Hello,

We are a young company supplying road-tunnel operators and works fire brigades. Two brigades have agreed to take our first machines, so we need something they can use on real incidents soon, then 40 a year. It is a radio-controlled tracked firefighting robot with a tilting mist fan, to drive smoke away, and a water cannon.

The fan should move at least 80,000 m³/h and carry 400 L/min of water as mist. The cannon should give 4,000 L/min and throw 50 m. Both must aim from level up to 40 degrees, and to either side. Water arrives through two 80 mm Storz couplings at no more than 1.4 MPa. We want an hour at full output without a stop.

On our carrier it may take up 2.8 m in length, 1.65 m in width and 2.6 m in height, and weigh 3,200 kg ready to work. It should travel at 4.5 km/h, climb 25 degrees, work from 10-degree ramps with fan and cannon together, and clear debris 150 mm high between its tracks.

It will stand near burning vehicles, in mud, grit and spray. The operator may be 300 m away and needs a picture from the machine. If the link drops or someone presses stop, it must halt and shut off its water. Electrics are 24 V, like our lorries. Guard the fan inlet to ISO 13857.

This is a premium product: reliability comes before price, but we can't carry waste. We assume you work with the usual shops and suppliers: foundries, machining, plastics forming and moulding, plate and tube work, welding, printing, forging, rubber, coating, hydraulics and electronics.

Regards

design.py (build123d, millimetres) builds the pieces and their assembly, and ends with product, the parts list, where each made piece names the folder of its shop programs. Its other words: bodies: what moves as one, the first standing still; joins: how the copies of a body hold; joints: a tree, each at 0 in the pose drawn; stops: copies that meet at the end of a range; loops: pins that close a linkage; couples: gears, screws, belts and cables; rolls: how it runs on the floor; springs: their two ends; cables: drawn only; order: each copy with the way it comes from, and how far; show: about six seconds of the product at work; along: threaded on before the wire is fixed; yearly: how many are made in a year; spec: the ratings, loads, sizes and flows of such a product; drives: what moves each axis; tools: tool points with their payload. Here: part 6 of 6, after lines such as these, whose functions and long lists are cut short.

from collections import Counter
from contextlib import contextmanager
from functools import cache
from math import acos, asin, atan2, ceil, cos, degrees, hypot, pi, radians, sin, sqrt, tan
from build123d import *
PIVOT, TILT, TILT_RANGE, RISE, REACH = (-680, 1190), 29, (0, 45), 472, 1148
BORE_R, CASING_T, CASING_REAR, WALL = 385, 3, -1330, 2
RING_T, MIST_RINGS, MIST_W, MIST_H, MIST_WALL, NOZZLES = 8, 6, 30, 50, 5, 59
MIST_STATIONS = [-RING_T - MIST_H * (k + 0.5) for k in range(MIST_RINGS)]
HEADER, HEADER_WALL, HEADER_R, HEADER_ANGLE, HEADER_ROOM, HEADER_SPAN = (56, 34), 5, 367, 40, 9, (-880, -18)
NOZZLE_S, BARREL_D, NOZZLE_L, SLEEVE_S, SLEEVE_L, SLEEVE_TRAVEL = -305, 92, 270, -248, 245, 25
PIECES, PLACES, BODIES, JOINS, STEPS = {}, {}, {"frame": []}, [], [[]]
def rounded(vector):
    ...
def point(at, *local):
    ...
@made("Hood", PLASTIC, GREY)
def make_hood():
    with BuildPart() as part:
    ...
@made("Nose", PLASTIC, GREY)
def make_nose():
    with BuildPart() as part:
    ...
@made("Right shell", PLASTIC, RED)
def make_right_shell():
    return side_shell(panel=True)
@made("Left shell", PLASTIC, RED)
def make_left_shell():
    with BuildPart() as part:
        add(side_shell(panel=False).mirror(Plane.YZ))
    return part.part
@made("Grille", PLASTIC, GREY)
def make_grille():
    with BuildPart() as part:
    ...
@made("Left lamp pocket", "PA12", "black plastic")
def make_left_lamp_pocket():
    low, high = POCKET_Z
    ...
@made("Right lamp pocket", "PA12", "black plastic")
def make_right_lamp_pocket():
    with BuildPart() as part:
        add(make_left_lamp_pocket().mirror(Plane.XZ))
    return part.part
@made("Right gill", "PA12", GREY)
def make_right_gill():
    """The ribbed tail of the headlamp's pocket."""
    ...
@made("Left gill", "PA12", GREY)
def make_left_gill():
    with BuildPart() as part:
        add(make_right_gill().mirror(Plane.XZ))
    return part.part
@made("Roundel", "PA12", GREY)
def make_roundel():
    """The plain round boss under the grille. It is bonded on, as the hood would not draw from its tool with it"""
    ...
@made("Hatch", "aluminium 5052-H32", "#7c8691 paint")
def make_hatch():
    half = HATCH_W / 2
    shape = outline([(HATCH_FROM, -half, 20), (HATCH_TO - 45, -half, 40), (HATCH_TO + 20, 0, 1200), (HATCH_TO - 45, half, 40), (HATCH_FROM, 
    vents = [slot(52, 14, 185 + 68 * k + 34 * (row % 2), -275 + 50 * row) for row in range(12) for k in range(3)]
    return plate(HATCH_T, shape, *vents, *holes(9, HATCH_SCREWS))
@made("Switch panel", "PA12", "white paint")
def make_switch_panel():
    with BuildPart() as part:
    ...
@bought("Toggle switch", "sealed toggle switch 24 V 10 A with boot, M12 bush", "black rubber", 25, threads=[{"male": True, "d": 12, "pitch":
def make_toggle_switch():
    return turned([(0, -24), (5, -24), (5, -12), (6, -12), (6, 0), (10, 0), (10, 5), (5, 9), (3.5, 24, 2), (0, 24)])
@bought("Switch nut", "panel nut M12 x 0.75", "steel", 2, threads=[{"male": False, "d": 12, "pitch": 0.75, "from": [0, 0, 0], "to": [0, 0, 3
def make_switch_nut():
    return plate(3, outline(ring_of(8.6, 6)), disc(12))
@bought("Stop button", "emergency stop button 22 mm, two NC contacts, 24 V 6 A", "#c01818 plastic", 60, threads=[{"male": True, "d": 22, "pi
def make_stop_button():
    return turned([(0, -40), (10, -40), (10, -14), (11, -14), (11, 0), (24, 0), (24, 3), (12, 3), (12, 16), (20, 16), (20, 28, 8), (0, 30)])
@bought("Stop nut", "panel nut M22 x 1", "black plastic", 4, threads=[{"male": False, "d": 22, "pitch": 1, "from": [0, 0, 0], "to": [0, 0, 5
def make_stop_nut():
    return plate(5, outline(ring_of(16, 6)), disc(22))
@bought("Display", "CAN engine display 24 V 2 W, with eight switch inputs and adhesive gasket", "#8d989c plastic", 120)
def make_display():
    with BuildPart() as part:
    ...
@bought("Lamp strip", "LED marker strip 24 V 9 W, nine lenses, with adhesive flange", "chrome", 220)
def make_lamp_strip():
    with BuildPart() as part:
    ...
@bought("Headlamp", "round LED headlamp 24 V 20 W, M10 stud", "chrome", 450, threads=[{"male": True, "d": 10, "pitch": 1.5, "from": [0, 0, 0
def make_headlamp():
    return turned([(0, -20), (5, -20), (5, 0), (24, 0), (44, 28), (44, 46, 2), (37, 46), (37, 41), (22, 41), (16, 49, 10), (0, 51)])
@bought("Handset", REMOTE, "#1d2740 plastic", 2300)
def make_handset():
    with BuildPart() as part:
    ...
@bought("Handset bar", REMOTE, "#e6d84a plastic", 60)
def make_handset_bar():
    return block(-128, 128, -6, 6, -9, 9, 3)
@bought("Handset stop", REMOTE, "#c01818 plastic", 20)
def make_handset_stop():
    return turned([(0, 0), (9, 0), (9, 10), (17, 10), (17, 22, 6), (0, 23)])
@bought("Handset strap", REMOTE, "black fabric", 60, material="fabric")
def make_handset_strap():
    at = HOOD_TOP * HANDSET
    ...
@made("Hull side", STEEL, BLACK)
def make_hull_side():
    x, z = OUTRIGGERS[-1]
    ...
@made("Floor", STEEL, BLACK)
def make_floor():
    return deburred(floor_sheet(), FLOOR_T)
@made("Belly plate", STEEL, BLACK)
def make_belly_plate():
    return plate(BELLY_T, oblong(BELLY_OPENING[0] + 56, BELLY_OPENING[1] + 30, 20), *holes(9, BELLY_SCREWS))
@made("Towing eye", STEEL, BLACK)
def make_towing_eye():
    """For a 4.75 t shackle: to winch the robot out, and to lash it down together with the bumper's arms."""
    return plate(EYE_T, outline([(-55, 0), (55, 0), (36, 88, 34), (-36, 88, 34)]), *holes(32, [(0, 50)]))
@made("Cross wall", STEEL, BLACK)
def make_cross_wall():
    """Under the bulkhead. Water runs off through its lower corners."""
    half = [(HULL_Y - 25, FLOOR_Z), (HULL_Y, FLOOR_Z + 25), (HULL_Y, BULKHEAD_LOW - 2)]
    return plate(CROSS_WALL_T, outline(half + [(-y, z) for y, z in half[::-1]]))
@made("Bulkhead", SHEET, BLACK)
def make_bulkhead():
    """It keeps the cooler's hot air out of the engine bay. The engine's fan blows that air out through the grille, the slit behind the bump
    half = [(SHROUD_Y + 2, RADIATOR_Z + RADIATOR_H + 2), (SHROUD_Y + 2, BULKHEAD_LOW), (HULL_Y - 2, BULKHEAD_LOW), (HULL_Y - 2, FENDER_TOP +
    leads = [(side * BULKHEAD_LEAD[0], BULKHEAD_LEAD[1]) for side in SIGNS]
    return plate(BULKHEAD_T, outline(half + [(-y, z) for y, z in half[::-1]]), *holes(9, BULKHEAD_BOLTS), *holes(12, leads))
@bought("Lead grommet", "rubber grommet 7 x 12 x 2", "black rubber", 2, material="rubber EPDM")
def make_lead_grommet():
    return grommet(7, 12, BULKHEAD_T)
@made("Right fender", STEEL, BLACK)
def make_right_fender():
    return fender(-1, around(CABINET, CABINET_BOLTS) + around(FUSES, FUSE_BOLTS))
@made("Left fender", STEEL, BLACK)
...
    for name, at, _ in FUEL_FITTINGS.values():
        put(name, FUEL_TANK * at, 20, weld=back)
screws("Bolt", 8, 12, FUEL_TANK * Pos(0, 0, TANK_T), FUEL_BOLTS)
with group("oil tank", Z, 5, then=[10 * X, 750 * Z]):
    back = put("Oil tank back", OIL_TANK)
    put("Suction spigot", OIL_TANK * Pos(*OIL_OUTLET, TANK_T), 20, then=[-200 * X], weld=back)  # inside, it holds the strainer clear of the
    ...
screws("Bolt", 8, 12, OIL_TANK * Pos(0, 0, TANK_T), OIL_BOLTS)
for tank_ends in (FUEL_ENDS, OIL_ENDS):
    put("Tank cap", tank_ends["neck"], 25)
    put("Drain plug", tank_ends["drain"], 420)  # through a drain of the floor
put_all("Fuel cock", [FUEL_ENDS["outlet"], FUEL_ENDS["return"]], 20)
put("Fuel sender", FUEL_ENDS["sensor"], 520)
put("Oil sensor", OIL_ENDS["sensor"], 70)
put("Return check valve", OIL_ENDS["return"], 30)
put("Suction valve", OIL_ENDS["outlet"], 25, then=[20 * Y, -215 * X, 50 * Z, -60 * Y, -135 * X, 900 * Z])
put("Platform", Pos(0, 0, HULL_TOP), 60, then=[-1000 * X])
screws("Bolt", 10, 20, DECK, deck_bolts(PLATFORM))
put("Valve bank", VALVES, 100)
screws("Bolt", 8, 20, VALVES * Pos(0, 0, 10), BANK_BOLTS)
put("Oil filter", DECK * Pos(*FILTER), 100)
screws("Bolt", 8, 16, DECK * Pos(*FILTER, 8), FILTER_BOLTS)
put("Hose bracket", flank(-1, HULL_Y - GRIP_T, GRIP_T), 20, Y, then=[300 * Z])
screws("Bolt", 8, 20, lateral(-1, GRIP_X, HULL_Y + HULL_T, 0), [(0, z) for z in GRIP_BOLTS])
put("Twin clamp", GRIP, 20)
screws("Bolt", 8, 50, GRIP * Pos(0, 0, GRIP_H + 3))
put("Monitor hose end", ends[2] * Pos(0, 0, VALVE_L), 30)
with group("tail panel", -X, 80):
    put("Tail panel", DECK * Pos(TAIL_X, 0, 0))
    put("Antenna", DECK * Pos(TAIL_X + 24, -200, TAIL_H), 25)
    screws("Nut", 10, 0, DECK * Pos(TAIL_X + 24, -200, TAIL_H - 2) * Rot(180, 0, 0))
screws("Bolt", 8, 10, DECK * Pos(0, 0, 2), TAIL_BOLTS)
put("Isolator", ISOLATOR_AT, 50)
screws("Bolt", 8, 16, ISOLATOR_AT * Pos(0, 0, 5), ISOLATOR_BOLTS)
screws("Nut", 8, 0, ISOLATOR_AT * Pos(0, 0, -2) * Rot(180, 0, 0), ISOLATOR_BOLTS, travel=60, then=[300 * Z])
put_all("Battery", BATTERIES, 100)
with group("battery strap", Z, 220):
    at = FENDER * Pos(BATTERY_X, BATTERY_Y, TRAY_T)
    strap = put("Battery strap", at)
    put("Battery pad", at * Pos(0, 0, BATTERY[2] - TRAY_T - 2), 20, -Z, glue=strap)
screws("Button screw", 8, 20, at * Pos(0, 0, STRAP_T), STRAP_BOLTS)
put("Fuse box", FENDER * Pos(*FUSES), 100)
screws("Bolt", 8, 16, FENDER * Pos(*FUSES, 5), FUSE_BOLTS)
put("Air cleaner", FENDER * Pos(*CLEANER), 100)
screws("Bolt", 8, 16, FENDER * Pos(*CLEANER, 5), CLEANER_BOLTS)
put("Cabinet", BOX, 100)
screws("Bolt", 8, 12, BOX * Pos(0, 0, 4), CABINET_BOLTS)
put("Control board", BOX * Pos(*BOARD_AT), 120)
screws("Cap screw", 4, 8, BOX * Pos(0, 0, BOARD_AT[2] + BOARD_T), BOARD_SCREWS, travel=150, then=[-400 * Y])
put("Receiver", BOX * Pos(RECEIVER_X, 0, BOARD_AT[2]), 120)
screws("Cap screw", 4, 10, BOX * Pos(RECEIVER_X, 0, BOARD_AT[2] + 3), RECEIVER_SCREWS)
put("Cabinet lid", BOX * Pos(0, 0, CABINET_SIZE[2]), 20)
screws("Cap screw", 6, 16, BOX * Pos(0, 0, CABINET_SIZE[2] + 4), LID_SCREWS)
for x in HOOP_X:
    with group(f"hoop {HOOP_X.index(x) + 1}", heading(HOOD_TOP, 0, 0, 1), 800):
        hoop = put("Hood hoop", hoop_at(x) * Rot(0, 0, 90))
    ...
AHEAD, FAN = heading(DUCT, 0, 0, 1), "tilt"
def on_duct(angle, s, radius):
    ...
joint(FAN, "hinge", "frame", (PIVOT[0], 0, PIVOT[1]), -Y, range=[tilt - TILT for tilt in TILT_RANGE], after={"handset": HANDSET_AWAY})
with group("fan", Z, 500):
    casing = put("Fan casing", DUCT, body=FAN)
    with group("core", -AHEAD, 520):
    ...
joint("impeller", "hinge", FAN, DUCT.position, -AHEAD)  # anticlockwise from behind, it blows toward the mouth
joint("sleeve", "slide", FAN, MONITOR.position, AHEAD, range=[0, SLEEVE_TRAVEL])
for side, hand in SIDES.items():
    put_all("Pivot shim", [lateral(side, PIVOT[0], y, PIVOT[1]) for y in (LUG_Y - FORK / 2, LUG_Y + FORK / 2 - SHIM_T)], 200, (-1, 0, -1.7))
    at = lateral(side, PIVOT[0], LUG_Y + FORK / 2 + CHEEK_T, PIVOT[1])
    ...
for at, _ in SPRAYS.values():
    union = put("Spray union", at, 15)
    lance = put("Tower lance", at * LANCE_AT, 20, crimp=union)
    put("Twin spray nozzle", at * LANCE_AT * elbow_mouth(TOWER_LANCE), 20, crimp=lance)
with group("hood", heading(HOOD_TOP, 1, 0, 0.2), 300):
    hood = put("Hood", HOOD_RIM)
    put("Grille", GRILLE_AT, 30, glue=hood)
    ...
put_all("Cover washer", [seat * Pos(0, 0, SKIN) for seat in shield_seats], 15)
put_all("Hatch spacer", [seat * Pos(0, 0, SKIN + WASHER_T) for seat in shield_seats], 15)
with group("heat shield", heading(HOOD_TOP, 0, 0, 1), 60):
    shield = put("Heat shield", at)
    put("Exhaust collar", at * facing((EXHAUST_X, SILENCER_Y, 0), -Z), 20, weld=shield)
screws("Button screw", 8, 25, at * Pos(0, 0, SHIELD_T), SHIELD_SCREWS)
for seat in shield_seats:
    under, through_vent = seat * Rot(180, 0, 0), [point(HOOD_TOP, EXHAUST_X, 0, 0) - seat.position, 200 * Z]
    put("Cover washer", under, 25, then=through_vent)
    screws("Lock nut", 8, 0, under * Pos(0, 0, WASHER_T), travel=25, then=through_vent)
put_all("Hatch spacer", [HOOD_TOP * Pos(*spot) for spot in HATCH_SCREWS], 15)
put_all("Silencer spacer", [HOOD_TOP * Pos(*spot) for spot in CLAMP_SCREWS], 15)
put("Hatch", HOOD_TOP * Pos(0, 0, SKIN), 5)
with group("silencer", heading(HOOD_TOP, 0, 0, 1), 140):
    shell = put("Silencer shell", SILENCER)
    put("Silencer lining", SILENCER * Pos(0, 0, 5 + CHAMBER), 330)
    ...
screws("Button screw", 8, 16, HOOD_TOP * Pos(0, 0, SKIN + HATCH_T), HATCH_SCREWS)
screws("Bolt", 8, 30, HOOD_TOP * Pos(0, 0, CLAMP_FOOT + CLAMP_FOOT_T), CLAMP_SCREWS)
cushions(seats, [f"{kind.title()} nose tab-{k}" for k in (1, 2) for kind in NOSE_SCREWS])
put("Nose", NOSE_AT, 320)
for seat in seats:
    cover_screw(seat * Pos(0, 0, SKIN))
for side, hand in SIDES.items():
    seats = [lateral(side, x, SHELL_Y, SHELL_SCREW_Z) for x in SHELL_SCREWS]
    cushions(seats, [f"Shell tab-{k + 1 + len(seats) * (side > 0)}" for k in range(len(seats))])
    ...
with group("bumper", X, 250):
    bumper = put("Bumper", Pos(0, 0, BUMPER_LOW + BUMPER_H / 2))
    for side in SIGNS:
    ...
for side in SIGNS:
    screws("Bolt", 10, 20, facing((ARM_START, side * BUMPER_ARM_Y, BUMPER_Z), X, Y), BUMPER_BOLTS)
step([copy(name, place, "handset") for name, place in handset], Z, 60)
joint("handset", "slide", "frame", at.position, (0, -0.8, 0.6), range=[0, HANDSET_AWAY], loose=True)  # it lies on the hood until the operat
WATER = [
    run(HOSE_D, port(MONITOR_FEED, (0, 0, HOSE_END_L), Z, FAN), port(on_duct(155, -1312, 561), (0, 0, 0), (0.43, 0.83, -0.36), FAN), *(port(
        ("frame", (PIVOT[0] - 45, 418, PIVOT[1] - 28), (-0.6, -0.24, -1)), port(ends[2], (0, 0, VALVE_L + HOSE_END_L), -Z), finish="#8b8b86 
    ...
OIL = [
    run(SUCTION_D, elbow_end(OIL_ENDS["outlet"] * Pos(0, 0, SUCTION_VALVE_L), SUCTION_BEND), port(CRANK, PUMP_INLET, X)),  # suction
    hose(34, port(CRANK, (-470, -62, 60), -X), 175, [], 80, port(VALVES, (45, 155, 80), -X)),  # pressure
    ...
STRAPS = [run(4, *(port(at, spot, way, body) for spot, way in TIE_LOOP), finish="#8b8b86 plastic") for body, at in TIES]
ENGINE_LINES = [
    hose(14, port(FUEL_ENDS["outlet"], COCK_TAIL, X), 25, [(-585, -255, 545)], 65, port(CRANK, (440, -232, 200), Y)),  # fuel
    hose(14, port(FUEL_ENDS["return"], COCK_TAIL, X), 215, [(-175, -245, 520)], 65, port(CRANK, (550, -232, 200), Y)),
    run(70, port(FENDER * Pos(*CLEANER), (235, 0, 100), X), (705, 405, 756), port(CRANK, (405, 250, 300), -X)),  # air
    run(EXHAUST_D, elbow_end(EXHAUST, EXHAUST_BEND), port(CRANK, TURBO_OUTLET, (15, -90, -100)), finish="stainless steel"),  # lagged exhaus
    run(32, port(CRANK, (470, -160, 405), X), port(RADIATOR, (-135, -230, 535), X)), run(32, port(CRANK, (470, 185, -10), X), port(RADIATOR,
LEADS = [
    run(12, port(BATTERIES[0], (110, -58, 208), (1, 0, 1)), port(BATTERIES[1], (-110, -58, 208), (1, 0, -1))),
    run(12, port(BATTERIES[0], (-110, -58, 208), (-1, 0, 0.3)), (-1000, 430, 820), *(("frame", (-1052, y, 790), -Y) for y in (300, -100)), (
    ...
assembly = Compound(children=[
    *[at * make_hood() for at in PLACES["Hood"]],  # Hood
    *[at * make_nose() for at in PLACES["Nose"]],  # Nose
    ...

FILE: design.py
product = {
    "name": "Tracked smoke-clearing and firefighting robot",
    "yearly": 40,
    "pieces": PIECES,
    "bodies": BODIES,
    "joins": JOINS,
    "joints": JOINTS,
    "stops": STOPS,
    "loops": LOOPS,
    "couples": COUPLES,
    "springs": SPRINGS,
    "drives": [
        *DRIVES,
        # at the section's relief of 10 MPa the two cylinders pull 13 kN each, on an arm of 0.37 m or more; their lock valves are the brake
        {"joint": "tilt", "by": ["Ram barrel-1", "Ram rod-1"], "rated": 9000, "peak": 9900, "speed": 6, "brake": True},
        # 27 MPa on 63 cm3, and the pump's 171 L/min. The impeller takes 232 N m of it, or 76 kW at the engine; with 19 for the booster and 8 for itself that is 103 of its 104 kW.
        # The controller reads the engine's load from the bus, and takes the fan's pump back by as much as the tracks draw
        {"joint": "impeller", "by": [fan_motor, fan_shaft], "rated": 250, "peak": 260, "speed": 15600},
        {"joint": "sleeve", "by": actuator, "rated": 1000, "peak": 1000, "speed": 6, "brake": True},
    ],
    "tools": [{"on": nozzle, "at": rounded(point(NOZZLE, 0, 0, NOZZLE_L)), "payload_kg": 30}],
    "rolls": {"along": [1, 0, 0], "wheels": ROLLING, "driven_by": "right roller 1"},
    "cables": WATER + OIL + ENGINE_LINES + LEADS + STRAPS,
    "order": STEPS[0],
    "show": [
        {"move": {"right track": 240, "left track": 240}, "seconds": 1.5},
        {"move": {"tilt": -22}, "seconds": 1.2},
        {"move": {"tilt": TILT_RANGE[1] - TILT, "impeller": 720}, "seconds": 1.6},
        {"move": {"impeller": 2160, "sleeve": SLEEVE_TRAVEL}, "seconds": 1.2, "steady": True},
        {"move": {"tilt": 0, "sleeve": 0, "impeller": 2880}, "seconds": 1},
    ],
    "spec": {
        "grams": 2800000,
        "volts": 24,
        "loads": [
            {"on": nozzle, "newtons": 3600, "way": rounded(-AHEAD), "at": rounded(NOZZLE.position)},
            {"in": manifold, "bar": 21}, {"in": "Front pipe-1", "bar": 21}, {"in": header, "bar": 22}, {"in": rings[0], "bar": 22},
            {"joint": "impeller", "newton_metres": 250}, {"joint": "right track", "newton_metres": 2400},
        ],
        "flows": [
            {"of": "water", "bar": 21, "in": rounded(point(MONITOR_FEED, 0, 0, -10)), "out": rounded(point(NOZZLE, 25, 0, NOZZLE_L - 60)), "bore": 16},
            {"of": "water", "bar": 22, "in": rounded(point(MIST_FEED, 0, 0, -10)), "out": rounded(on_duct(HEADER_ANGLE, MIST_STATIONS[0], BORE_R + MIST_W / 2).position), "bore": 14},
        ],
    },
}
